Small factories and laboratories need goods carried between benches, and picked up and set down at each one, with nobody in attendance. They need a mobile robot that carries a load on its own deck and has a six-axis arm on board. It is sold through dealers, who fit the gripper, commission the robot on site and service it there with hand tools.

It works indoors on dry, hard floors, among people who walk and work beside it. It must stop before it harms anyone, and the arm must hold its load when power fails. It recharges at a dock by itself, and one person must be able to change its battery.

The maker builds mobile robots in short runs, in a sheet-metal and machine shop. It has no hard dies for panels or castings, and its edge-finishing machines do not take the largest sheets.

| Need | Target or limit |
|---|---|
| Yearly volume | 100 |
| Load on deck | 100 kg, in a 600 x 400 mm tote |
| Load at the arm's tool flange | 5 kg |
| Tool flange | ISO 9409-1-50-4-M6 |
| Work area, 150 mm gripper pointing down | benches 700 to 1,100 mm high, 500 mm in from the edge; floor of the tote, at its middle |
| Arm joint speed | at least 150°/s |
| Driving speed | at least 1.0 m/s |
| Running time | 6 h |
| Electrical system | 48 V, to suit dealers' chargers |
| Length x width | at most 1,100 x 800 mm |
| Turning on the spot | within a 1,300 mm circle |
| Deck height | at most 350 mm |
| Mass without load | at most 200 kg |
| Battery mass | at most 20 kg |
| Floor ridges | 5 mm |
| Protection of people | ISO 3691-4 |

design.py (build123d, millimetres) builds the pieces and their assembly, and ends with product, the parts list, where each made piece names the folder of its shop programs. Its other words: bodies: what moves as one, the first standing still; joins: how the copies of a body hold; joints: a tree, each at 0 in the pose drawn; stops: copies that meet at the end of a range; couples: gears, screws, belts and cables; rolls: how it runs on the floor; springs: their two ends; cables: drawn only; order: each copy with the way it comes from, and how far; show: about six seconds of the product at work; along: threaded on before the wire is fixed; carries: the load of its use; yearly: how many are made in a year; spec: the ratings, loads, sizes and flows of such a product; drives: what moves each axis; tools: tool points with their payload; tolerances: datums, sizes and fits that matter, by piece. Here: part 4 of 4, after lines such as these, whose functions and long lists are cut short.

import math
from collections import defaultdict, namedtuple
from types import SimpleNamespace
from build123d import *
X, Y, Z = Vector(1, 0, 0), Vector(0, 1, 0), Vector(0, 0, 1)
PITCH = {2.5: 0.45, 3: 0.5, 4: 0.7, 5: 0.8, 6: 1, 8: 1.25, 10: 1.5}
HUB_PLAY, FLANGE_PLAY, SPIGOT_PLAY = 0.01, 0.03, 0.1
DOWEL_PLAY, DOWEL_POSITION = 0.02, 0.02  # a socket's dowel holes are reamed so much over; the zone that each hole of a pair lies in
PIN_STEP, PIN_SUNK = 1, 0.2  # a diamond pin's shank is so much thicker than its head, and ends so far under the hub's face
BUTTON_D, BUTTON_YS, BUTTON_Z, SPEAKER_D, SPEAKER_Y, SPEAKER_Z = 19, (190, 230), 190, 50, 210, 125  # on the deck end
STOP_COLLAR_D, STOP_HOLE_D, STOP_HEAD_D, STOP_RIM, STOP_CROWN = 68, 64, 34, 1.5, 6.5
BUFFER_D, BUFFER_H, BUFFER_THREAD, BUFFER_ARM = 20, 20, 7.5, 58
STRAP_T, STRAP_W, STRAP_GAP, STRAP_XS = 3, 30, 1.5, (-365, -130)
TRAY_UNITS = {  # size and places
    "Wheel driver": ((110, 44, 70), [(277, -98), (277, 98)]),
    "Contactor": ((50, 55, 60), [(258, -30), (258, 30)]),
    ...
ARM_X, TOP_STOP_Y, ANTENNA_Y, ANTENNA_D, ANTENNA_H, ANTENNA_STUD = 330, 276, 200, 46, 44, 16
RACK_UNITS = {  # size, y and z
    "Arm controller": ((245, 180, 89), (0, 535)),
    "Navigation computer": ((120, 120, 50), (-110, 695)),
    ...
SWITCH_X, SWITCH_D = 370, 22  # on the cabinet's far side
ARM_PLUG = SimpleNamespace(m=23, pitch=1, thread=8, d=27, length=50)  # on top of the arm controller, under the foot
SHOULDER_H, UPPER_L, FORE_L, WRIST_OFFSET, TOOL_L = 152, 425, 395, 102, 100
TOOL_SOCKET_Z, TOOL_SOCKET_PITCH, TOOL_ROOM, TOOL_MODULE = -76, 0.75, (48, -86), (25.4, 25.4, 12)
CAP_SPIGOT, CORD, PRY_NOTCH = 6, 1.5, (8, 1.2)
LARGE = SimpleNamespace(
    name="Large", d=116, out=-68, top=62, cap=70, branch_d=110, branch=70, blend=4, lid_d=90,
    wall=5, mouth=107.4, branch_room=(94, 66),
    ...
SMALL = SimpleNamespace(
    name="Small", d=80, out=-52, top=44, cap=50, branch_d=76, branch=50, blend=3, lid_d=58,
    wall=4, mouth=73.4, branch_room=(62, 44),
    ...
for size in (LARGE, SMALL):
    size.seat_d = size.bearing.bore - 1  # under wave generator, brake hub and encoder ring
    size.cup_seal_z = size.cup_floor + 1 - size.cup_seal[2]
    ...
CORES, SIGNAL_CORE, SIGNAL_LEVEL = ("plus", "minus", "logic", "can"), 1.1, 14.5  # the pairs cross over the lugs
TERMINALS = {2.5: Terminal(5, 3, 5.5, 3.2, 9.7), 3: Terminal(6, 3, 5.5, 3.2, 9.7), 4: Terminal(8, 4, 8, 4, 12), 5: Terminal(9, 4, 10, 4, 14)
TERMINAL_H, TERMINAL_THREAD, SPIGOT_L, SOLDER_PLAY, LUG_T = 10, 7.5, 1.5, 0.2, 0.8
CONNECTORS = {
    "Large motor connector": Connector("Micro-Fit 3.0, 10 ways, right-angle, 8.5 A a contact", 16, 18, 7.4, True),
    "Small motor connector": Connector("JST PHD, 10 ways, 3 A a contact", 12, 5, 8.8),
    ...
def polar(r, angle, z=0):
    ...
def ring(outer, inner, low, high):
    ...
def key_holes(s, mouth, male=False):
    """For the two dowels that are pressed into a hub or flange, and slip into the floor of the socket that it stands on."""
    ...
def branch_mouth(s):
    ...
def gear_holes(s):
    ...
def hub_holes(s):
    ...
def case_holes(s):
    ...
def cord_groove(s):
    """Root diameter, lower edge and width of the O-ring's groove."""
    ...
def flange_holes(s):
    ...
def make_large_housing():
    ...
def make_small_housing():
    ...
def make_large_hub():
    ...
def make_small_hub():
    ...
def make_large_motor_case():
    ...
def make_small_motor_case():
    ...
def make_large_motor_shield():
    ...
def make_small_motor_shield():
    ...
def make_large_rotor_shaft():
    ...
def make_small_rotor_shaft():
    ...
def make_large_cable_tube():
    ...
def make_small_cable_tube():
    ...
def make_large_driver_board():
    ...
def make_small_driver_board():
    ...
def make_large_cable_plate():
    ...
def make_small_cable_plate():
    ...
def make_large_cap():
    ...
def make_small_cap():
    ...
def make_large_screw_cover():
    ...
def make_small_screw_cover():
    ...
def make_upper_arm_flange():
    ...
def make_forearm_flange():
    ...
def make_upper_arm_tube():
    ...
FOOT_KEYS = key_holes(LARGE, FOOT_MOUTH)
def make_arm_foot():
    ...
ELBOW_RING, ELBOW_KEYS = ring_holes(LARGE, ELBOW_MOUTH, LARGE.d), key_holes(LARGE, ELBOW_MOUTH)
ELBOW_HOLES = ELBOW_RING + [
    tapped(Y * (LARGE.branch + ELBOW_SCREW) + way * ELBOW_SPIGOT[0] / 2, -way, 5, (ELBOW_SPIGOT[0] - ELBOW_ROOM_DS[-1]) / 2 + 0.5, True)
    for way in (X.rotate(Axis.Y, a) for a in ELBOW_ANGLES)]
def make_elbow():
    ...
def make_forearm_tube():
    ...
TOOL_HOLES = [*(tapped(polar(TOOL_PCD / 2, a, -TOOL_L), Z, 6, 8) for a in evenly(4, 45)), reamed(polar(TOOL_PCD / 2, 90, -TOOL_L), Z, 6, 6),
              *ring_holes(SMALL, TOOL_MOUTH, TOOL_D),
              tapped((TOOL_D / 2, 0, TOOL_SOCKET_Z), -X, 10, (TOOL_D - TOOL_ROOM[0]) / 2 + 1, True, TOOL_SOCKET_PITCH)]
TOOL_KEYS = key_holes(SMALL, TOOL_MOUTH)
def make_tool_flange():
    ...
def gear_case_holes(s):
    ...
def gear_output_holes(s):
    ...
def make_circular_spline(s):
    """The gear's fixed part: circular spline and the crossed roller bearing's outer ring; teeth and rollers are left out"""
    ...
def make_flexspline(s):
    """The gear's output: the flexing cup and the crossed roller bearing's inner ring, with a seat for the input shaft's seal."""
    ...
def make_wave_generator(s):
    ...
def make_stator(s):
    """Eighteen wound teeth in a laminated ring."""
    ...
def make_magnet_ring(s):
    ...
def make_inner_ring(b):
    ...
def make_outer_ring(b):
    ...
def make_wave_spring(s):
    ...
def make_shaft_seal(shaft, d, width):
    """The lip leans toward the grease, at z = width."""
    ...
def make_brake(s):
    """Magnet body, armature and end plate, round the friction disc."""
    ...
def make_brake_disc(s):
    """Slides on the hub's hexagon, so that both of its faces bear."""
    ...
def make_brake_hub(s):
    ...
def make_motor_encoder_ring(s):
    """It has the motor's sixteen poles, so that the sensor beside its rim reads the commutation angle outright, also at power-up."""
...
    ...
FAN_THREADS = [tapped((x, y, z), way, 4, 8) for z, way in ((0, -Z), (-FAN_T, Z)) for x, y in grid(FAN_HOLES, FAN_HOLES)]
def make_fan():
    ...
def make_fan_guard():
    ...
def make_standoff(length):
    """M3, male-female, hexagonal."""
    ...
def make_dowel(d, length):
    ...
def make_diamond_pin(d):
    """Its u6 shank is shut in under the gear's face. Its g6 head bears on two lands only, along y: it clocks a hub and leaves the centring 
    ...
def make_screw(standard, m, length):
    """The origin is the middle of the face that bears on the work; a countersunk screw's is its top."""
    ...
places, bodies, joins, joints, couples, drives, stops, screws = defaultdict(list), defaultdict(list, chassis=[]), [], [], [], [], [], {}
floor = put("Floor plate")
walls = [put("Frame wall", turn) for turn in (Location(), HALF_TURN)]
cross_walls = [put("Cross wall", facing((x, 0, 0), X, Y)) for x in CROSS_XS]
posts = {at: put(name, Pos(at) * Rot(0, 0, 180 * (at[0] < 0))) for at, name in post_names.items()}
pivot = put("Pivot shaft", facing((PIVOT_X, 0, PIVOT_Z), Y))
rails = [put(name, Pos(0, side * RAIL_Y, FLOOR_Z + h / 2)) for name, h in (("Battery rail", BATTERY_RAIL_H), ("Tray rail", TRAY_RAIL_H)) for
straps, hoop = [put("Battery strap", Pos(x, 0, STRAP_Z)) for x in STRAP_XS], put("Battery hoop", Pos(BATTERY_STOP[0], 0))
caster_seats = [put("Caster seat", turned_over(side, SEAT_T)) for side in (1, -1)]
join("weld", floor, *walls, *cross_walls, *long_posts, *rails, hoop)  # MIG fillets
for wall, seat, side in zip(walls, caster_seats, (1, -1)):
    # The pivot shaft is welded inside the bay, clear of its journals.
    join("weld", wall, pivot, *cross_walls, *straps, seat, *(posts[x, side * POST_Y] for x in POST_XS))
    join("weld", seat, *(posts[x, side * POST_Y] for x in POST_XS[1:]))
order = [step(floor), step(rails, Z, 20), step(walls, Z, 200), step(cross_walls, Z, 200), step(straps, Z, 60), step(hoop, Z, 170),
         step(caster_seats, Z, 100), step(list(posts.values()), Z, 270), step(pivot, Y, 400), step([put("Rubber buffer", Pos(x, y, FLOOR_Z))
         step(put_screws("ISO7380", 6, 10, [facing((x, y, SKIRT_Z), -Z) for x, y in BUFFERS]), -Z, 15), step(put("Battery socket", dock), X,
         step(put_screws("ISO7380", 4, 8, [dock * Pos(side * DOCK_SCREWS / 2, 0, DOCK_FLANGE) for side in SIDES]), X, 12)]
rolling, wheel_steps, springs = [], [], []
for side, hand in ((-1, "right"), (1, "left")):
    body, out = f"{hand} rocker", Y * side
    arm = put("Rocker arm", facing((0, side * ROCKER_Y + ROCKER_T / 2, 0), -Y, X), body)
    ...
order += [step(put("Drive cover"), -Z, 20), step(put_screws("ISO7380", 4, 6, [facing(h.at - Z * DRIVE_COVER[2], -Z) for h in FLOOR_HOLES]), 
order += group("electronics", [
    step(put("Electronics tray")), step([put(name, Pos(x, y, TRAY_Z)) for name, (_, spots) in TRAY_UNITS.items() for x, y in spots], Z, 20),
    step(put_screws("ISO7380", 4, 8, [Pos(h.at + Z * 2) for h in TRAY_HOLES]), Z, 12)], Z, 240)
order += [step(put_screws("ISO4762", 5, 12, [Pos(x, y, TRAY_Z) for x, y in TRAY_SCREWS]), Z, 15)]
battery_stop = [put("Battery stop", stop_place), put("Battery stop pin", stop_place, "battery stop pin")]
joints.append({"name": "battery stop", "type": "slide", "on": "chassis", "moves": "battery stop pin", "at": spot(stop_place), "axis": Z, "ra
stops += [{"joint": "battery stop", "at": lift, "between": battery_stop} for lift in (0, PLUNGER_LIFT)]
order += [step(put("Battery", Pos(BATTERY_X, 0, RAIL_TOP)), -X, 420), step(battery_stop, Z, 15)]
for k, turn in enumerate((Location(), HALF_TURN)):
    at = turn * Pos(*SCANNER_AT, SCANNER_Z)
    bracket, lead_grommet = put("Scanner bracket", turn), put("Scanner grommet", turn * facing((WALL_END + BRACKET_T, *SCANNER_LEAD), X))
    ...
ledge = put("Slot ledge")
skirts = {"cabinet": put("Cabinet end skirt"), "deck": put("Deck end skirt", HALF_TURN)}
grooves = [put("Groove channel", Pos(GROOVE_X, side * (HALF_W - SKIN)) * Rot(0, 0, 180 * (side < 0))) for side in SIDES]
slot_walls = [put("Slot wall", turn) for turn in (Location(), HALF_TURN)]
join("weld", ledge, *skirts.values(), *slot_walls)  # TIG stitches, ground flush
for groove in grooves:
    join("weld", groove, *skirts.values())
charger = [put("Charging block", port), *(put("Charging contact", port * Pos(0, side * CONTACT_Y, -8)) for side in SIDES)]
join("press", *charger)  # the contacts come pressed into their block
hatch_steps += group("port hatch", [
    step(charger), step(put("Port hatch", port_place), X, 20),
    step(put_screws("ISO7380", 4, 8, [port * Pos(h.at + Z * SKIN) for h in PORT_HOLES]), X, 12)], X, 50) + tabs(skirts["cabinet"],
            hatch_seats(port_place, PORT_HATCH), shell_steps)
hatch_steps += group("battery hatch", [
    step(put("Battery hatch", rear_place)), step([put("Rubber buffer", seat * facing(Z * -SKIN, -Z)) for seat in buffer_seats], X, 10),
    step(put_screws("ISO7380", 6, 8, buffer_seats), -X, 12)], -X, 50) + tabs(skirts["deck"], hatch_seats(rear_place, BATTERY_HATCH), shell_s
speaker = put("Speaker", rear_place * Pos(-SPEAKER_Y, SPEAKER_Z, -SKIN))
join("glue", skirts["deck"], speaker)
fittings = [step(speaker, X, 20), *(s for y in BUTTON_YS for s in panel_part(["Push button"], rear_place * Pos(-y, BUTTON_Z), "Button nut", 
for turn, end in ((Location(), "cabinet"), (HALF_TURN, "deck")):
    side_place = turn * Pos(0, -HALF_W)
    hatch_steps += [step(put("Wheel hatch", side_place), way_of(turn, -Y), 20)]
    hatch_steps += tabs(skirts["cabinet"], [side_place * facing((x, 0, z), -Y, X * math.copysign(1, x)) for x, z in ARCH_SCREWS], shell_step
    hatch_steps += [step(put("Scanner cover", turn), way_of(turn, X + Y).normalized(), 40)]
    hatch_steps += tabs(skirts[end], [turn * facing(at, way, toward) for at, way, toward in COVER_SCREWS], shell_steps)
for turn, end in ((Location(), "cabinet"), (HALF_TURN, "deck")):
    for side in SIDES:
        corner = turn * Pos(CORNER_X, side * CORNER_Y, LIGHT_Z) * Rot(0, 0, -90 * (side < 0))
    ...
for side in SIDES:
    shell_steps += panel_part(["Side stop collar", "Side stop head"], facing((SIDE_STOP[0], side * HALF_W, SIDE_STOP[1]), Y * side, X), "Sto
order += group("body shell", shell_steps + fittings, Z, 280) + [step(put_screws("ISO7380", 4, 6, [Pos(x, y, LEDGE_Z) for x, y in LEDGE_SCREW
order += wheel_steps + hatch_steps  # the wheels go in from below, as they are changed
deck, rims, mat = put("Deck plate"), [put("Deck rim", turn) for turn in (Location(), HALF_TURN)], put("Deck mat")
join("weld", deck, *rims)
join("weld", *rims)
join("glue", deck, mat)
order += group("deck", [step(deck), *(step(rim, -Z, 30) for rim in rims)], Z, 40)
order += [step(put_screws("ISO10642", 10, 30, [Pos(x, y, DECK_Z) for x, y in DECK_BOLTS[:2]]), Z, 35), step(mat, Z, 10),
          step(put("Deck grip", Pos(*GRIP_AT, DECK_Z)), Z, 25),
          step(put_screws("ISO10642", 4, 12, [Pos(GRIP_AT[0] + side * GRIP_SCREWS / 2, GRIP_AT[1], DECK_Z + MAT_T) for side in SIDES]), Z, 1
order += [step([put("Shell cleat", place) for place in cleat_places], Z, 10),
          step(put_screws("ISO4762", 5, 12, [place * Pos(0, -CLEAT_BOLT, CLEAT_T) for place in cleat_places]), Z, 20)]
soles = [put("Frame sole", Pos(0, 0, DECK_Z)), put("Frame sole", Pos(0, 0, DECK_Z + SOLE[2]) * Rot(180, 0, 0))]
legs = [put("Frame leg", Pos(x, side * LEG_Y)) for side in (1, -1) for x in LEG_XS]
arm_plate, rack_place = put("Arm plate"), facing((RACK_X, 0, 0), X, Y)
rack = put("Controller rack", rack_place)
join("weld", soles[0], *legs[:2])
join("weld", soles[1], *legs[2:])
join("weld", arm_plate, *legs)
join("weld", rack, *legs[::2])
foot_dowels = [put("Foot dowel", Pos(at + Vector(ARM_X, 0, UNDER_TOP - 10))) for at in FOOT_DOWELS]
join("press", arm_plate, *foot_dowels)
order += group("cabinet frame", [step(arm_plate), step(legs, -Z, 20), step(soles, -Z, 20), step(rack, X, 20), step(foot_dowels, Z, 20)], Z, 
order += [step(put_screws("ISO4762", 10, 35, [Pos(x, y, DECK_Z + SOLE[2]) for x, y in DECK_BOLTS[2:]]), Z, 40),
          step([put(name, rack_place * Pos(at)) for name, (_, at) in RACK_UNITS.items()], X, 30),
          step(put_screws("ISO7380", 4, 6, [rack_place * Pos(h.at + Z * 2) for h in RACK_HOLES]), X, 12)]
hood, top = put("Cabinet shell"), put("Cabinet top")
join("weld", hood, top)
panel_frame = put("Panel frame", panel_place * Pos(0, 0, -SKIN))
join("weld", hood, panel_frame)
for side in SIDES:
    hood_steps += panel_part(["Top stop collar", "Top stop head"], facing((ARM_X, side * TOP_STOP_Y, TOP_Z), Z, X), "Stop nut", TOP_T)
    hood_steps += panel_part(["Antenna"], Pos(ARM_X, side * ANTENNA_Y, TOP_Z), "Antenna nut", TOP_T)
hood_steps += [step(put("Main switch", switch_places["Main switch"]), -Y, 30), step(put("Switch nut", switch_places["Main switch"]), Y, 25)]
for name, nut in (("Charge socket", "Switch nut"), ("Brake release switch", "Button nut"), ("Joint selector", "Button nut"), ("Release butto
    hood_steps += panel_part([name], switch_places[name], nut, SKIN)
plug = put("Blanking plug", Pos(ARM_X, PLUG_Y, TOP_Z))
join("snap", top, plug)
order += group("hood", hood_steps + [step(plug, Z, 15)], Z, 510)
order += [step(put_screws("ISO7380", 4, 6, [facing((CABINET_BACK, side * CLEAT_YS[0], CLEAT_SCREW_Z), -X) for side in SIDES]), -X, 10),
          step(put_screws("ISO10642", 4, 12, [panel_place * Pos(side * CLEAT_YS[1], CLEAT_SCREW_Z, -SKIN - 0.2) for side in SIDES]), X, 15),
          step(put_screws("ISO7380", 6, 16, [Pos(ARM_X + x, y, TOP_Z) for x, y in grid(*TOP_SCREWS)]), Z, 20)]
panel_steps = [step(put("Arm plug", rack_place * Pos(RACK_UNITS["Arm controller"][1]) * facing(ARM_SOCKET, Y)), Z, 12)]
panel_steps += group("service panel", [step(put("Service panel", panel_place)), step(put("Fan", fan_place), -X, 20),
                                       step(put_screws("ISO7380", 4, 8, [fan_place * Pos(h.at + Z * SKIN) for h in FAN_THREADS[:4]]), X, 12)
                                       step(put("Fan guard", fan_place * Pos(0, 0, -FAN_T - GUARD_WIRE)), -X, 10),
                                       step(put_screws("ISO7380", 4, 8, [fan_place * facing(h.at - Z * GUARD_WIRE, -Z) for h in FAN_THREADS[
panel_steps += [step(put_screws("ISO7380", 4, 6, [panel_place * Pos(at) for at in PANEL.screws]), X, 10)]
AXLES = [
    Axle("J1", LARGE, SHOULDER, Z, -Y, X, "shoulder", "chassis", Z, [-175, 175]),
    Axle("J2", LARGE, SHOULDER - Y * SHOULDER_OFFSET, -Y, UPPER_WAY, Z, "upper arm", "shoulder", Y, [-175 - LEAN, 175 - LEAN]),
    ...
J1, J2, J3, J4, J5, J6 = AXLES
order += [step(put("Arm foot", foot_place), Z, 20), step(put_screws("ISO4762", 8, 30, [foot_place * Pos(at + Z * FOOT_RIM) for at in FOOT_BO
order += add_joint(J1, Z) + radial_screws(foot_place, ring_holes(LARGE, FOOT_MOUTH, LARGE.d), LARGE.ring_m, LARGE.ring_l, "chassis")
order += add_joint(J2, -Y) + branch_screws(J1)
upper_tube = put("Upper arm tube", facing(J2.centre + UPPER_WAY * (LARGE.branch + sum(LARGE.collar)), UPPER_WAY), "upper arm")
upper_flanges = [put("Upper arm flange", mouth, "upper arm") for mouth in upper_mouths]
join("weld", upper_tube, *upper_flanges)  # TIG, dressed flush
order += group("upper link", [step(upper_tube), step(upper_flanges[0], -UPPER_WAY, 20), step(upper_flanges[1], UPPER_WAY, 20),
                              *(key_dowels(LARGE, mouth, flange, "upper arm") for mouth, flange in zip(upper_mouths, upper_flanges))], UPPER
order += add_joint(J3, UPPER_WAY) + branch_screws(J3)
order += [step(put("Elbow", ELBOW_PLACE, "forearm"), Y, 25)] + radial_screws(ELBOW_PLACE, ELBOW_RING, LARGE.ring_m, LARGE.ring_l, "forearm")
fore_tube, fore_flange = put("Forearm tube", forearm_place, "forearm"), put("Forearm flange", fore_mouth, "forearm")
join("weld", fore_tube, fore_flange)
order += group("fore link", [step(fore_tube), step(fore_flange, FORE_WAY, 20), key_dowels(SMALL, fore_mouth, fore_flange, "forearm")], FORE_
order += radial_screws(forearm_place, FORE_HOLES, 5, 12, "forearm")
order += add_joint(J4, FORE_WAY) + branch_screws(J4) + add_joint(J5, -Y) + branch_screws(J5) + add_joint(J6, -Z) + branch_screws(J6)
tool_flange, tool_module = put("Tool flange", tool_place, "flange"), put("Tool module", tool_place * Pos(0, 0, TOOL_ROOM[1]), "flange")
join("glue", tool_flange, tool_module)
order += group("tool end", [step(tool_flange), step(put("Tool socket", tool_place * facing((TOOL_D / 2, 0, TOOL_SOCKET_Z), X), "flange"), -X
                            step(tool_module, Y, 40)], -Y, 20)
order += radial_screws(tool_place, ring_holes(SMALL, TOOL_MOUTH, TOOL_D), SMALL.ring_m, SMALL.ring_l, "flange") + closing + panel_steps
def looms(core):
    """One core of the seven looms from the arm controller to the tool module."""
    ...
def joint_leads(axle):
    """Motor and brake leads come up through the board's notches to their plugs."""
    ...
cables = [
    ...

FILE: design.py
    *(loom for core in CORES for loom in looms(core)),
    *(lead for axle in AXLES for lead in joint_leads(axle)),
]


# ---- What each piece is

BLUE, NAVY, WHITE = "#2b7be0 paint", "#12274a paint", "#e8e8e8 paint"
STEEL, SHEET, ALLOY = "mild steel S235", "steel DC01", "aluminium 6061-T6"


def threads_of(holes):
    return [{"male": False, "d": h.tap, "pitch": h.pitch, "from": h.at, "to": h.at + h.along * h.thread} for h in holes if h.tap]


def thread(male, d, pitch, start, end):
    return {"male": male, "d": d, "pitch": pitch, "from": [0, 0, start], "to": [0, 0, end]}


def made(name, material, finish, holes=()):
    entry = {"folder": name.lower().replace(" ", "_"), "material": material, "finish": finish}
    return {name: {**entry, "threads": threads_of(holes)} if threads_of(holes) else entry}


def bought(name, what, finish, grams, threads=(), **more):
    return {name: {"bought": what, "finish": finish, "grams": grams, **({"threads": list(threads)} if threads else {}), **more}}


def standoff(length):
    return bought(f"Standoff M3x{length}", f"hex standoff M3 x {length}, male-female", "brass", round(0.2 * length + 0.3, 1),
                  [thread(True, 3, PITCH[3], 0, -6), thread(False, 3, PITCH[3], length, length - min(length - 1, 7))])


def joint_pieces(s, gear, motor, brake, grams):
    n, reducer = s.name, f"strain wave reducer size {gear}, 100:1, hollow, with crossed roller bearing and lip seal"
    brake, encoder = f"spring-applied brake 48 V {brake} N m", f"absolute hollow-shaft encoder 19 bit, read radially, bore {s.tube_bearing.bore}"
    motor = f"frameless brushless motor {s.stator_d} mm, 18 slots, 16 poles, 48 V {motor} W, with thermistor"
    return [
        made(f"{n} housing", "aluminium A356", WHITE, gear_holes(s)), made(f"{n} hub", ALLOY, "aluminium", hub_holes(s)),
        made(f"{n} motor case", ALLOY, "aluminium", case_holes(s)),
        made(f"{n} motor shield", ALLOY, "aluminium"), made(f"{n} rotor shaft", "alloy steel 42CrMo4", "steel"), made(f"{n} cable tube", ALLOY, "aluminium"),
        made(f"{n} driver board", "FR4", "green"), made(f"{n} cable plate", "aluminium 5052-H32", "aluminium"), made(f"{n} cap", ALLOY, "#e01414 paint"),
        made(f"{n} screw cover", "aluminium 5052-H32", "#c8c8c8 paint"),
        bought(f"{n} circular spline", reducer, "steel", grams[0], threads_of(gear_case_holes(s))),
        bought(f"{n} flexspline", reducer, "steel", grams[1], threads_of(gear_output_holes(s))),
        bought(f"{n} wave generator", reducer, "steel", grams[2]), bought(f"{n} stator", motor, "copper", grams[3]),
        bought(f"{n} magnet ring", motor, "blackened steel", grams[4]),
        {f"{n} {which}{ring} ring": {"bought": f"BEARING {b.name}"} for which, b in (("", s.bearing), ("tube ", s.tube_bearing)) for ring in ("inner", "outer")},
        bought(f"{n} wave spring", f"bearing preload wave spring {s.bearing.d} mm", "steel", 1, flexible=True),
        *(bought(f"{n} {which} seal", "rotary shaft seal {} x {} x {}, NBR".format(*seal), "black rubber", seal[2] - 1, material="rubber")
          for which, seal in (("cup", s.cup_seal), ("shield", s.shield_seal))),
        bought(f"{n} brake", brake, "blackened steel", grams[5]), bought(f"{n} brake disc", brake, "steel", grams[6]),
        bought(f"{n} brake hub", f"hexagon brake hub {s.brake_hex} across flats, bore {s.seat_d}", "steel", grams[7]),
        bought(f"{n} motor encoder ring", f"encoder magnet ring, sintered NdFeB N35SH, epoxy-coated, 16 poles, magnetised radially, {s.encoder_d} x {s.seat_d}",
               "black plastic", grams[8]),
        bought(f"{n} output encoder ring", encoder, "steel", grams[9]), bought(f"{n} output encoder head", encoder, "black plastic", 4),
        bought(f"{n} cable bush", f"nylon cable bush {s.tube_bore} mm", "white plastic", 0.3),
        {f"{n} cap seal": {"bought": f"ORING {cord_groove(s)[0]:g}x{CORD}"}, f"{n} dowel": {"bought": f"ISO2338 {s.dowel}x{2 * s.dowel}"}},
        bought(f"{n} diamond pin", f"diamond locating pin, hardened, head {s.dowel} g6, shank {s.dowel + PIN_STEP} u6, {2 * s.dowel} long", "steel", round(s.dowel ** 3 / 80, 1)),
        *(standoff(length) for length in s.posts)]


GEARBOX, SERVO = "planetary gearbox size 64, 20:1, flange output", "servo motor 60 mm 48 V 400 W with encoder, separate sin/cos safety encoder and power-off brake"
CASTER, SCANNER, CHARGER = "swivel caster 100 mm, offset 38, polyurethane, 150 kg", "safety laser scanner 270 degrees, 24 V 4 W", "charging contact block 48 V 30 A, two poles"
STOP, PLUNGER = "emergency stop button 22 mm, twist to release, two break contacts, in a sunk {} guard", "mini indexing plunger M8 x 0.75, pin 5"
pieces = {name: entry for some in [
    made("Floor plate", STEEL, "black paint", FLOOR_HOLES), made("Frame wall", STEEL, "black paint", WALL_HOLES), made("Cross wall", STEEL, "black paint", CROSS_HOLES),
    made("Deck post", STEEL, "black paint", post_holes()), made("Scanner post", STEEL, "black paint", post_holes(True)),
    made("Cabinet post", STEEL, "black paint", post_holes()), made("Caster seat", STEEL, "black paint", SEAT_HOLES),
    made("Rocker spring", "spring steel", "blackened steel"), made("Spring cap", STEEL, "dark grey paint"),
    made("Pivot shaft", "structural steel S355", "black paint", PIVOT_HOLES), made("Rocker arm", STEEL, "dark grey paint", ROCKER_HOLES),
    made("Rocker sleeve", STEEL, "dark grey paint"),
    made("Caster shelf", STEEL, "dark grey paint", SHELF_HOLES), made("Rocker bush", "phosphor bronze", "bronze"),
    made("Scanner bracket", "aluminium 5052-H32", "black paint"),
    made("Battery rail", STEEL, "black paint"), made("Tray rail", STEEL, "black paint", TRAY_RAIL_HOLES), made("Battery strap", STEEL, "black paint"),
    made("Battery hoop", STEEL, "black paint", HOOP_HOLES), made("Drive cover", SHEET, "black paint"),
    made("Electronics tray", "aluminium 5052-H32", "aluminium", TRAY_HOLES),
    made("Cabinet end skirt", SHEET, BLUE), made("Deck end skirt", SHEET, BLUE), made("Groove channel", SHEET, BLUE), made("Slot ledge", SHEET, NAVY),
    made("Slot wall", SHEET, "#2c3448 paint"),
    made("Hatch tab", STEEL, BLUE, TAB_HOLES), made("Port hatch", SHEET, BLUE), made("Battery hatch", SHEET, BLUE), made("Wheel hatch", SHEET, BLUE),
    made("Scanner cover", SHEET, BLUE),
    made("Light lens", "acrylic", "#10d8f8 plastic"), made("Deck plate", "aluminium 5052-H32", BLUE, DECK_HOLES), made("Deck rim", "aluminium 5052-H32", BLUE),
    made("Deck mat", "rubber NBR", "#9a9a98 plastic"), made("Deck grip", "PA12", "black plastic"), made("Cabinet shell", SHEET, BLUE),
    made("Cabinet top", STEEL, BLUE),
    made("Service panel", SHEET, BLUE), made("Panel frame", STEEL, BLUE, PANEL_FRAME_HOLES), made("Shell cleat", STEEL, "dark grey paint", CLEAT_HOLES),
    made("Frame leg", STEEL, "dark grey paint"), made("Frame sole", STEEL, "dark grey paint"),
    made("Arm plate", STEEL, "dark grey paint", ARM_PLATE_HOLES), made("Controller rack", STEEL, "dark grey paint", RACK_HOLES),
    made("Arm foot", ALLOY, "#9c9a98 paint"), made("Upper arm tube", ALLOY, WHITE), made("Upper arm flange", ALLOY, WHITE, flange_holes(LARGE)),
    made("Elbow", "aluminium A356", WHITE, ELBOW_HOLES),
    made("Forearm tube", ALLOY, WHITE), made("Forearm flange", ALLOY, WHITE, flange_holes(SMALL)), made("Tool flange", ALLOY, "aluminium", TOOL_HOLES),
    *joint_pieces(LARGE, 25, 500, 2, (850, 470, 170, 410, 115, 280, 15, 14, 6.5, 5)), *joint_pieces(SMALL, 14, 80, 0.3, (310, 110, 45, 85, 18, 70, 3, 7, 3, 3)),
    *(bought(name, f"socket and plug {c.what}", "black plastic" if c.flat else "white plastic", round(c.width * c.depth * c.height / 500, 1))
      for name, c in CONNECTORS.items()),
    *(bought(f"Terminal post M{m}", f"solder-in terminal post M{m} x {TERMINAL_H}, tinned brass, {15 if m < 4 else 50} A", "brass", round(t.post ** 2 / 20, 1),
             [thread(False, m, PITCH[m], TERMINAL_H, TERMINAL_H - TERMINAL_THREAD)]) for m, t in TERMINALS.items()),
    *(bought(f"Ring lug M{m}", f"crimp ring lug M{m} for {0.75 if m < 4 else 2.5} mm2, tinned copper", "copper", round(t.eye * t.reach / 140, 1)) for m, t in TERMINALS.items()),
    bought("Cable tie", "nylon cable tie 2.5 x 100", "white plastic", 0.2),
    bought("Tool socket", "tool socket M8, 8 pins, 2 A", "steel", 9, [thread(True, 10, TOOL_SOCKET_PITCH, 0, -12)]),
    bought("Tool module", "potted tool interface, CAN, 48 to 24 V 1.5 A, current-limited", "black plastic", 18),
    bought("Gearbox case", GEARBOX, "aluminium", 850, threads_of(GEARBOX_HOLES)), bought("Gearbox input", GEARBOX, "steel", 120),
    bought("Gearbox output", GEARBOX, "steel", 630, threads_of(GEARBOX_OUTPUT_HOLES)), bought("Wheel servo", SERVO, "black paint", 1450),
    bought("Servo rotor", SERVO, "steel", 400),
    bought("Drive wheel", "drive wheel 160 x 44, antistatic polyurethane on aluminium", "#38383a plastic", 1100),
    bought("Caster plate", CASTER, "zinc steel", 330), bought("Caster fork", CASTER, "zinc steel", 360), bought("Caster wheel", CASTER, "#38383a plastic", 380),
    bought("Rubber buffer", "rubber buffer 20 x 20 with a steel M6 insert", "black rubber", 12, [thread(False, 6, 1, 0, BUFFER_THREAD)], material="rubber"),
    bought("Pivot washer", "washer DIN 440 M10", "zinc steel", 19),
    bought("Battery", "lithium iron phosphate battery 48 V 40 Ah with management board, charge counter, switched output, protection and thermistors", "#30343a paint", 18000),
    bought("Battery socket", "floating blind-mate battery socket 48 V 75 A, two poles, CAN and wake line", "black plastic", 90),
    bought("Battery stop", PLUNGER, "zinc steel", 10, [thread(True, PLUNGER_M, PLUNGER_PITCH, 0, -STRAP_T)]), bought("Battery stop pin", PLUNGER, "black plastic", 6),
    bought("Wheel driver", "servo driver 48 V 15 A, 40 A peak, CAN, with safe torque off, 24 V logic supply, brake output and release input", "black paint", 450),
    bought("Navigation computer", "navigation computer with inertial unit, 24 V 25 W", "aluminium", 900),
    bought("Safety controller", "safety controller 24 V 5 W, two channels, with delayed relay outputs, test-pulsed outputs and speed monitor for two encoders", "yellow plastic", 350),
    bought("Converter", "DC converter 48 to 24 V 10 A with switched outputs", "aluminium", 400),
    bought("Contactor", "DC contactor 48 V 80 A, 24 V coil, with mirror contact", "black plastic", 380),
    bought("Precharge unit", "precharge unit 48 V 60 A, 10 ohm with bypass", "black plastic", 110),
    bought("Fuse block", "fuse block 58 V, four ways: 20, 20, 20 and 25 A", "black plastic", 100),
    bought("Brake chopper", "brake chopper 57 V with resistor 3 ohm 100 W and thermal cut-out", "aluminium", 420),
    bought("Terminal block", "terminal block 24 V 10 A, 48 ways, with cover", "light grey plastic", 130),
    bought("Main switch", "battery isolator 58 V 100 A, two poles, M22 neck", "#c0281e plastic", 160, [thread(True, SWITCH_D, 1.5, 0, 7)]),
    bought("Charge socket", "charging socket 58 V 30 A, two touch-proof poles and two pilot contacts, M22", "black plastic", 40, [thread(True, SWITCH_D, 1.5, 0, -14)]),
    bought("Switch nut", "lock nut M22 x 1.5", "steel", 7, [thread(False, SWITCH_D, 1.5, 0, 4)]),
    bought("Brake release switch", "key switch 19 mm, 24 V 3 A, two changeover contacts", "stainless steel", 30, [thread(True, BUTTON_D, 1, 0, -14)]),
    bought("Joint selector", "key selector switch 19 mm, 24 V, off and six positions", "stainless steel", 32, [thread(True, BUTTON_D, 1, 0, -14)]),
    bought("Release button", "shrouded hold-to-run button 19 mm, 24 V, two contacts", "stainless steel", 30, [thread(True, BUTTON_D, 1, 0, -14)]),
    bought("Breaker block", "circuit breaker block 58 V: 40, 25, 10 and 2 A", "light grey plastic", 450),
    bought("Charge relay", "DC relay 48 V 40 A, 24 V coil", "black plastic", 120),
    bought("Arm controller", "arm controller 48 V 25 A, with a separate logic supply and safety inputs", "#30343a paint", 2500,
           [{"male": True, "d": ARM_PLUG.m, "pitch": ARM_PLUG.pitch, "from": ARM_SOCKET, "to": ARM_SOCKET + Y * ARM_PLUG.thread}]),
    bought("Arm plug", "keyed circular plug M23, two poles of 30 A and four signal contacts", "steel", 70, [thread(False, ARM_PLUG.m, ARM_PLUG.pitch, 0, ARM_PLUG.thread)]),
    bought("Router", "wireless router and switch 24 V 5 W", "light grey plastic", 300),
    bought("Scanner body", SCANNER, "#77726c paint", 220, threads_of(SCANNER_HOLES)),
    bought("Scanner window", SCANNER, "black plastic", 60),
    bought("Switch edge", "safety switch edge on an aluminium carrier, 17 x 28", "#2a2826 plastic", 490, threads_of(BUMPER_HOLES)),
    bought("Edge cap", "end cap for a 17 x 28 switch edge", "#4c4a44 plastic", 10),
    bought("LED strip", "LED strip 24 V 2 W, cyan", "white plastic", 8), bought("Charging block", CHARGER, "black plastic", 230, threads_of(PORT_HOLES)),
    bought("Charging contact", CHARGER, "#4a3426 paint", 10),
    bought("Side stop collar", STOP.format("black"), "#101828 plastic", 80, [thread(True, STOP_HOLE_D, 1.5, 0, -20)]),
    bought("Side stop head", STOP.format("black"), "#e80c14 plastic", 12),
    bought("Top stop collar", STOP.format("yellow"), "#e0c020 plastic", 80, [thread(True, STOP_HOLE_D, 1.5, 0, -20)]),
    bought("Top stop head", STOP.format("yellow"), "#e80c14 plastic", 12),
    bought("Stop nut", "lock ring M64 x 1.5", "steel", 30, [thread(False, STOP_HOLE_D, 1.5, 0, 6)]),
    bought("Push button", "push button 19 mm, 24 V", "stainless steel", 22, [thread(True, BUTTON_D, 1, 0, -14)]),
    bought("Button nut", "lock nut M19 x 1", "steel", 4, [thread(False, BUTTON_D, 1, 0, 3)]),
    bought("Antenna", "dome antenna 2.4 and 5 GHz, M16 stud", "#d8d6b8 plastic", 55, [thread(True, ANTENNA_STUD, 1.5, 0, -16)]),
    bought("Antenna nut", "lock nut M16 x 1.5", "steel", 6, [thread(False, ANTENNA_STUD, 1.5, 0, 5)]),
    bought("Speaker", "speaker 50 mm 8 ohm 3 W", "black plastic", 45),
    bought("Fan", "fan 120 mm 24 V 3 W", "black plastic", 150, threads_of(FAN_THREADS)), bought("Fan guard", "wire finger guard 120 mm", "chrome", 35),
    bought("Blanking plug", "rubber blanking grommet 32 mm", "black rubber", 10, material="rubber"),
    bought("Scanner grommet", "rubber grommet 14 mm", "black rubber", 1, material="rubber"),
    {"Foot dowel": {"bought": "ISO2338 8x24"}},
    {name: {"bought": f"{standard} M{m}x{length}", "finish": "blackened steel" if standard != "ISO10642" else WHITE}
     for name, (standard, m, length) in screws.items()},
] for name, entry in some.items()}


def dowel_bands(holes, *others):
    return {"features": [*({"at": h.at + h.along * h.thread / 2, "d": h.ream, "size": "H7", "position": DOWEL_POSITION} for h in holes), *others]}


def ring_band(s, mouth_z, play, size):
    """The round face under a ring of radial screws; the dowel holes are centred on it."""
    return {"at": polar((s.hub_d - play) / 2, 0, mouth_z - s.ring_z), "size": size, "position": s.ring_position}


# Both dowels of a pair go in at once: their holes are reamed on the mill, or, in a welded link, through a bushed jig that is centred on the spigot.
tolerances = {
    **{f"{s.name} housing": dowel_bands(key_holes(s, branch_mouth(s))) for s in (LARGE, SMALL)},
    **{f"{s.name} hub": dowel_bands(key_holes(s, Pos(0, 0, s.out), True), ring_band(s, s.out, HUB_PLAY, "h6")) for s in (LARGE, SMALL)},
    **{name: dowel_bands(key_holes(s, Location(), True), ring_band(s, 0, FLANGE_PLAY, "h7")) for name, s in (("Upper arm flange", LARGE), ("Forearm flange", SMALL))},
    "Arm foot": dowel_bands(FOOT_KEYS), "Elbow": dowel_bands(ELBOW_KEYS),
    "Tool flange": dowel_bands(TOOL_KEYS, ring_band(SMALL, SMALL.out, 0, "H7")),
}


def copies(name, piece):
    return [place * piece for place in places[name]]


if __name__ == "__main__":
    assembly = Compound(children=[
        *copies("Floor plate", make_floor_plate()),  # Floor plate
        *copies("Frame wall", make_frame_wall()),  # Frame wall
        *copies("Cross wall", make_cross_wall()),  # Cross wall
        *copies("Scanner post", make_scanner_post()),  # Scanner post
        *copies("Deck post", make_deck_post()),  # Deck post
        *copies("Cabinet post", make_cabinet_post()),  # Cabinet post
        *copies("Caster seat", make_caster_seat()),  # Caster seat
        *copies("Pivot shaft", make_pivot_shaft()),  # Pivot shaft
        *copies("Battery rail", make_battery_rail()),  # Battery rail

        *copies("Tray rail", make_tray_rail()),  # Tray rail
        *copies("Battery strap", make_battery_strap()),  # Battery strap
        *copies("Battery hoop", make_battery_hoop()),  # Battery hoop
        *copies("Battery socket", make_battery_socket()),  # Battery socket
        *copies("Battery stop", make_battery_stop()),  # Battery stop
        *copies("Battery stop pin", make_battery_stop_pin()),  # Battery stop pin
        *copies("Rubber buffer", make_rubber_buffer()),  # Rubber buffer
        *copies("Rocker arm", make_rocker_arm()),  # Rocker arm
        *copies("Rocker sleeve", make_rocker_sleeve()),  # Rocker sleeve
        *copies("Caster shelf", make_caster_shelf()),  # Caster shelf
        *copies("Rocker spring", make_rocker_spring()),  # Rocker spring
        *copies("Spring cap", make_spring_cap()),  # Spring cap
        *copies("Rocker bush", make_rocker_bush()),  # Rocker bush
        *copies("Gearbox case", make_gearbox_case()),  # Gearbox case
        *copies("Gearbox input", make_gearbox_input()),  # Gearbox input
        *copies("Gearbox output", make_gearbox_output()),  # Gearbox output
        *copies("Wheel servo", make_wheel_servo()),  # Wheel servo
        *copies("Servo rotor", make_servo_rotor()),  # Servo rotor
        *copies("Drive wheel", make_drive_wheel()),  # Drive wheel
        *copies("Pivot washer", ring(34, 11, 0, 3)),  # Pivot washer
        *copies("Caster plate", make_caster_plate()),  # Caster plate
        *copies("Caster fork", make_caster_fork()),  # Caster fork
        *copies("Caster wheel", make_caster_wheel()),  # Caster wheel
        *copies("Drive cover", make_drive_cover()),  # Drive cover
        *copies("Scanner bracket", make_scanner_bracket()),  # Scanner bracket
        *copies("Scanner grommet", make_scanner_grommet()),  # Scanner grommet
        *copies("Scanner body", make_scanner_body()),  # Scanner body
        *copies("Scanner window", make_scanner_window()),  # Scanner window
        *copies("Slot ledge", make_slot_ledge()),  # Slot ledge
        *copies("Cabinet end skirt", make_cabinet_end_skirt()),  # Cabinet end skirt
        *copies("Deck end skirt", make_deck_end_skirt()),  # Deck end skirt
        *copies("Groove channel", make_groove_channel()),  # Groove channel
        *copies("Slot wall", make_slot_wall()),  # Slot wall
        *copies("Charging block", make_charging_block()),  # Charging block
        *copies("Charging contact", make_charging_contact()),  # Charging contact
        *copies("Port hatch", make_port_hatch()),  # Port hatch
        *copies("Hatch tab", make_hatch_tab()),  # Hatch tab
        *copies("Battery hatch", make_battery_hatch()),  # Battery hatch
        *copies("Speaker", make_speaker()),  # Speaker
        *copies("Push button", make_push_button()),  # Push button
        *copies("Button nut", make_lock_nut(BUTTON_D, 22, 3)),  # Button nut
        *copies("Wheel hatch", make_wheel_hatch()),  # Wheel hatch
        *copies("Scanner cover", make_scanner_cover()),  # Scanner cover
        *copies("Light lens", make_light_lens()),  # Light lens
        *copies("LED strip", make_led_strip()),  # LED strip
        *copies("Switch edge", make_switch_edge()),  # Switch edge
        *copies("Edge cap", make_edge_cap()),  # Edge cap
        *copies("Side stop collar", make_stop_collar()),  # Side stop collar
        *copies("Side stop head", make_stop_head()),  # Side stop head
        *copies("Stop nut", make_lock_nut(STOP_HOLE_D, STOP_HOLE_D + 6, 6)),  # Stop nut
        *copies("Electronics tray", make_electronics_tray()),  # Electronics tray
        *copies("Wheel driver", make_unit(TRAY_UNITS["Wheel driver"][0])),  # Wheel driver
        *copies("Navigation computer", make_unit(RACK_UNITS["Navigation computer"][0])),  # Navigation computer
        *copies("Safety controller", make_unit(RACK_UNITS["Safety controller"][0])),  # Safety controller
        *copies("Converter", make_unit(RACK_UNITS["Converter"][0])),  # Converter
        *copies("Contactor", make_unit(TRAY_UNITS["Contactor"][0])),  # Contactor
        *copies("Breaker block", make_unit(TRAY_UNITS["Breaker block"][0])),  # Breaker block
        *copies("Charge relay", make_unit(TRAY_UNITS["Charge relay"][0])),  # Charge relay
        *copies("Precharge unit", make_unit(TRAY_UNITS["Precharge unit"][0])),  # Precharge unit
        *copies("Fuse block", make_unit(TRAY_UNITS["Fuse block"][0])),  # Fuse block
        *copies("Terminal block", make_unit(TRAY_UNITS["Terminal block"][0])),  # Terminal block
        *copies("Brake chopper", make_unit(RACK_UNITS["Brake chopper"][0])),  # Brake chopper
        *copies("Battery", make_battery()),  # Battery
        *copies("Deck plate", make_deck_plate()),  # Deck plate
        *copies("Deck rim", make_deck_rim()),  # Deck rim
        *copies("Deck mat", make_deck_mat()),  # Deck mat
        *copies("Deck grip", make_deck_grip()),  # Deck grip
        *copies("Frame sole", make_frame_sole()),  # Frame sole
        *copies("Frame leg", make_frame_leg()),  # Frame leg
        *copies("Arm plate", make_arm_plate()),  # Arm plate
        *copies("Controller rack", make_controller_rack()),  # Controller rack
        *copies("Foot dowel", make_dowel(8, 24)),  # Foot dowel
        *copies("Arm controller", make_arm_controller()),  # Arm controller
        *copies("Arm plug", make_arm_plug()),  # Arm plug
        *copies("Router", make_unit(RACK_UNITS["Router"][0])),  # Router
        *copies("Cabinet shell", make_cabinet_shell()),  # Cabinet shell
        *copies("Cabinet top", make_cabinet_top()),  # Cabinet top
        *copies("Shell cleat", make_shell_cleat()),  # Shell cleat
        *copies("Panel frame", make_panel_frame()),  # Panel frame
        *copies("Top stop collar", make_stop_collar()),  # Top stop collar
        *copies("Top stop head", make_stop_head()),  # Top stop head
        *copies("Antenna", make_antenna()),  # Antenna
        *copies("Antenna nut", make_lock_nut(ANTENNA_STUD, 22, 5)),  # Antenna nut
        *copies("Blanking plug", make_blanking_plug()),  # Blanking plug
        *copies("Main switch", make_main_switch()),  # Main switch
        *copies("Charge socket", make_charge_socket()),  # Charge socket
        *copies("Switch nut", make_lock_nut(SWITCH_D, 27, 4)),  # Switch nut
        *copies("Brake release switch", make_key_switch()),  # Brake release switch
        *copies("Joint selector", make_key_switch()),  # Joint selector
        *copies("Release button", make_release_button()),  # Release button
        *copies("Service panel", make_service_panel()),  # Service panel
        *copies("Fan", make_fan()),  # Fan
        *copies("Fan guard", make_fan_guard()),  # Fan guard
        *copies("Arm foot", make_arm_foot()),  # Arm foot
        *copies("Large rotor shaft", make_large_rotor_shaft()),  # Large rotor shaft
        *copies("Large magnet ring", make_magnet_ring(LARGE)),  # Large magnet ring
        *copies("Large motor case", make_large_motor_case()),  # Large motor case
        *copies("Large stator", make_stator(LARGE)),  # Large stator
        *copies("Large motor shield", make_large_motor_shield()),  # Large motor shield
        *copies("Large inner ring", make_inner_ring(LARGE.bearing)),  # Large inner ring
        *copies("Large outer ring", make_outer_ring(LARGE.bearing)),  # Large outer ring
        *copies("Large tube inner ring", make_inner_ring(LARGE.tube_bearing)),  # Large tube inner ring
        *copies("Large tube outer ring", make_outer_ring(LARGE.tube_bearing)),  # Large tube outer ring
        *copies("Large cup seal", make_shaft_seal(*LARGE.cup_seal)),  # Large cup seal
        *copies("Large shield seal", make_shaft_seal(*LARGE.shield_seal)),  # Large shield seal
        *copies("Large circular spline", make_circular_spline(LARGE)),  # Large circular spline
        *copies("Large flexspline", make_flexspline(LARGE)),  # Large flexspline
        *copies("Large wave generator", make_wave_generator(LARGE)),  # Large wave generator
        *copies("Large brake", make_brake(LARGE)),  # Large brake
        *copies("Large brake disc", make_brake_disc(LARGE)),  # Large brake disc
        *copies("Large brake hub", make_brake_hub(LARGE)),  # Large brake hub
        *copies("Large motor encoder ring", make_motor_encoder_ring(LARGE)),  # Large motor encoder ring
        *copies("Large hub", make_large_hub()),  # Large hub
        *copies("Large cable tube", make_large_cable_tube()),  # Large cable tube
        *copies("Large cable bush", make_cable_bush(LARGE)),  # Large cable bush
        *copies("Large output encoder ring", make_output_encoder_ring(LARGE)),  # Large output encoder ring
        *copies("Large output encoder head", make_output_encoder_head(LARGE)),  # Large output encoder head
        *copies("Large dowel", make_dowel(LARGE.dowel, 2 * LARGE.dowel)),  # Large dowel
        *copies("Large diamond pin", make_diamond_pin(LARGE.dowel)),  # Large diamond pin
        *copies("Large cable plate", make_large_cable_plate()),  # Large cable plate
        *copies("Large cap", make_large_cap()),  # Large cap
        *copies("Large screw cover", make_large_screw_cover()),  # Large screw cover
        *copies("Large wave spring", make_wave_spring(LARGE)),  # Large wave spring
        *copies("Standoff M3x20", make_standoff(20)),  # Standoff M3x20
        *copies("Large housing", make_large_housing()),  # Large housing
        *copies("Large driver board", make_large_driver_board()),  # Large driver board
        *copies("Standoff M3x8", make_standoff(8)),  # Standoff M3x8
        *copies("Large cap seal", make_cap_seal(LARGE)),  # Large cap seal
        *copies("Upper arm tube", make_upper_arm_tube()),  # Upper arm tube
        *copies("Upper arm flange", make_upper_arm_flange()),  # Upper arm flange
        *copies("Elbow", make_elbow()),  # Elbow
        *copies("Forearm tube", make_forearm_tube()),  # Forearm tube
        *copies("Forearm flange", make_forearm_flange()),  # Forearm flange
        *copies("Small rotor shaft", make_small_rotor_shaft()),  # Small rotor shaft
        *copies("Small magnet ring", make_magnet_ring(SMALL)),  # Small magnet ring
        *copies("Small motor case", make_small_motor_case()),  # Small motor case
        *copies("Small stator", make_stator(SMALL)),  # Small stator
        *copies("Small motor shield", make_small_motor_shield()),  # Small motor shield
        *copies("Small inner ring", make_inner_ring(SMALL.bearing)),  # Small inner ring
        *copies("Small outer ring", make_outer_ring(SMALL.bearing)),  # Small outer ring
        *copies("Small tube inner ring", make_inner_ring(SMALL.tube_bearing)),  # Small tube inner ring
        *copies("Small tube outer ring", make_outer_ring(SMALL.tube_bearing)),  # Small tube outer ring
        *copies("Small cup seal", make_shaft_seal(*SMALL.cup_seal)),  # Small cup seal
        *copies("Small shield seal", make_shaft_seal(*SMALL.shield_seal)),  # Small shield seal
        *copies("Small circular spline", make_circular_spline(SMALL)),  # Small circular spline
        *copies("Small flexspline", make_flexspline(SMALL)),  # Small flexspline
        *copies("Small wave generator", make_wave_generator(SMALL)),  # Small wave generator
        *copies("Small brake", make_brake(SMALL)),  # Small brake
        *copies("Small brake disc", make_brake_disc(SMALL)),  # Small brake disc
        *copies("Small brake hub", make_brake_hub(SMALL)),  # Small brake hub
        *copies("Small motor encoder ring", make_motor_encoder_ring(SMALL)),  # Small motor encoder ring
        *copies("Small hub", make_small_hub()),  # Small hub
        *copies("Small cable tube", make_small_cable_tube()),  # Small cable tube
        *copies("Small cable bush", make_cable_bush(SMALL)),  # Small cable bush
        *copies("Small output encoder ring", make_output_encoder_ring(SMALL)),  # Small output encoder ring
        *copies("Small output encoder head", make_output_encoder_head(SMALL)),  # Small output encoder head
        *copies("Small dowel", make_dowel(SMALL.dowel, 2 * SMALL.dowel)),  # Small dowel
        *copies("Small diamond pin", make_diamond_pin(SMALL.dowel)),  # Small diamond pin
        *copies("Small cable plate", make_small_cable_plate()),  # Small cable plate
        *copies("Small cap", make_small_cap()),  # Small cap
        *copies("Small screw cover", make_small_screw_cover()),  # Small screw cover
        *copies("Small wave spring", make_wave_spring(SMALL)),  # Small wave spring
        *copies("Standoff M3x18", make_standoff(18)),  # Standoff M3x18
        *copies("Small housing", make_small_housing()),  # Small housing
        *copies("Small driver board", make_small_driver_board()),  # Small driver board
        *copies("Standoff M3x6", make_standoff(6)),  # Standoff M3x6
        *copies("Small cap seal", make_cap_seal(SMALL)),  # Small cap seal
        *copies("Large motor connector", make_connector("Large motor connector")),  # Large motor connector
        *copies("Small motor connector", make_connector("Small motor connector")),  # Small motor connector
        *copies("Brake connector", make_connector("Brake connector")),  # Brake connector
        *copies("Encoder connector", make_connector("Encoder connector")),  # Encoder connector
        *copies("Logic connector", make_connector("Logic connector")),  # Logic connector
        *copies("CAN connector", make_connector("CAN connector")),  # CAN connector
        *copies("Terminal post M2.5", make_terminal_post(2.5)),  # Terminal post M2.5
        *copies("Terminal post M3", make_terminal_post(3)),  # Terminal post M3
        *copies("Terminal post M4", make_terminal_post(4)),  # Terminal post M4
        *copies("Terminal post M5", make_terminal_post(5)),  # Terminal post M5
        *copies("Ring lug M2.5", make_ring_lug(2.5)),  # Ring lug M2.5
        *copies("Ring lug M3", make_ring_lug(3)),  # Ring lug M3
        *copies("Ring lug M4", make_ring_lug(4)),  # Ring lug M4
        *copies("Ring lug M5", make_ring_lug(5)),  # Ring lug M5
        *copies("Cable tie", make_cable_tie()),  # Cable tie
        *copies("Tool flange", make_tool_flange()),  # Tool flange
        *copies("Tool module", make_tool_module()),  # Tool module
        *copies("Tool socket", make_tool_socket()),  # Tool socket
        *copies("Button screw M2.5x6", make_screw("ISO7380", 2.5, 6)),  # Button screw M2.5x6
        *copies("Button screw M3x6", make_screw("ISO7380", 3, 6)),  # Button screw M3x6
        *copies("Button screw M4x6", make_screw("ISO7380", 4, 6)),  # Button screw M4x6
        *copies("Button screw M4x8", make_screw("ISO7380", 4, 8)),  # Button screw M4x8
        *copies("Button screw M5x6", make_screw("ISO7380", 5, 6)),  # Button screw M5x6
        *copies("Button screw M6x10", make_screw("ISO7380", 6, 10)),  # Button screw M6x10
        *copies("Button screw M6x16", make_screw("ISO7380", 6, 16)),  # Button screw M6x16
        *copies("Button screw M6x8", make_screw("ISO7380", 6, 8)),  # Button screw M6x8
        *copies("Cap screw M10x20", make_screw("ISO4762", 10, 20)),  # Cap screw M10x20
        *copies("Cap screw M10x35", make_screw("ISO4762", 10, 35)),  # Cap screw M10x35
        *copies("Cap screw M2.5x16", make_screw("ISO4762", 2.5, 16)),  # Cap screw M2.5x16
        *copies("Cap screw M3x20", make_screw("ISO4762", 3, 20)),  # Cap screw M3x20
        *copies("Cap screw M3x45", make_screw("ISO4762", 3, 45)),  # Cap screw M3x45
        *copies("Cap screw M4x12", make_screw("ISO4762", 4, 12)),  # Cap screw M4x12
        *copies("Cap screw M4x14", make_screw("ISO4762", 4, 14)),  # Cap screw M4x14
        *copies("Cap screw M4x60", make_screw("ISO4762", 4, 60)),  # Cap screw M4x60
        *copies("Cap screw M5x12", make_screw("ISO4762", 5, 12)),  # Cap screw M5x12
        *copies("Cap screw M5x16", make_screw("ISO4762", 5, 16)),  # Cap screw M5x16
        *copies("Cap screw M5x20", make_screw("ISO4762", 5, 20)),  # Cap screw M5x20
        *copies("Cap screw M6x20", make_screw("ISO4762", 6, 20)),  # Cap screw M6x20
        *copies("Cap screw M6x30", make_screw("ISO4762", 6, 30)),  # Cap screw M6x30
        *copies("Cap screw M8x12", make_screw("ISO4762", 8, 12)),  # Cap screw M8x12
        *copies("Cap screw M8x30", make_screw("ISO4762", 8, 30)),  # Cap screw M8x30
        *copies("Countersunk screw M10x30", make_screw("ISO10642", 10, 30)),  # Countersunk screw M10x30
        *copies("Countersunk screw M3x8", make_screw("ISO10642", 3, 8)),  # Countersunk screw M3x8
        *copies("Countersunk screw M4x12", make_screw("ISO10642", 4, 12)),  # Countersunk screw M4x12
        *copies("Countersunk screw M4x16", make_screw("ISO10642", 4, 16)),  # Countersunk screw M4x16
        *copies("Countersunk screw M5x12", make_screw("ISO10642", 5, 12)),  # Countersunk screw M5x12
        *copies("Countersunk screw M5x20", make_screw("ISO10642", 5, 20)),  # Countersunk screw M5x20
    ])

product = {
    "name": "Composite mobile robot, 100 kg, with a six-axis collaborative arm",
    "yearly": 100,
    "pieces": pieces,
    "bodies": bodies,
    "joins": joins,
    "joints": joints,
    "stops": stops,
    "springs": springs,
    "couples": couples,
    "drives": drives,
    "tools": [{"on": "Tool flange-1", "at": J6.centre - Y * TOOL_L, "payload_kg": 5}],
    "rolls": {"along": X, "wheels": rolling},
    "cables": cables,
    "order": order,
    "tolerances": tolerances,
    "carries": [{"on": ["Deck plate-1"], "newtons": 980}],
    "show": [
        {"move": {"roll": 400}, "seconds": 1.2},
        {"move": {"J1": -90, "J2": -25, "J3": 196, "J4": 99, "J5": -90, "J6": 90}, "seconds": 1.8},
        {"move": {"J1": -175, "J2": 30, "J3": 201, "J4": 39, "J5": -90, "J6": -90}, "seconds": 1.4},
        {"move": {"J1": 0, "J2": 0, "J3": 0, "J4": 0, "J5": 0, "J6": 0, "roll": 0}, "seconds": 2},
    ],
    "spec": {"grams": 180000, "volts": 48, "run_hours": 6, "mates": [["Tool flange-1", "PCD 50"]]},
}
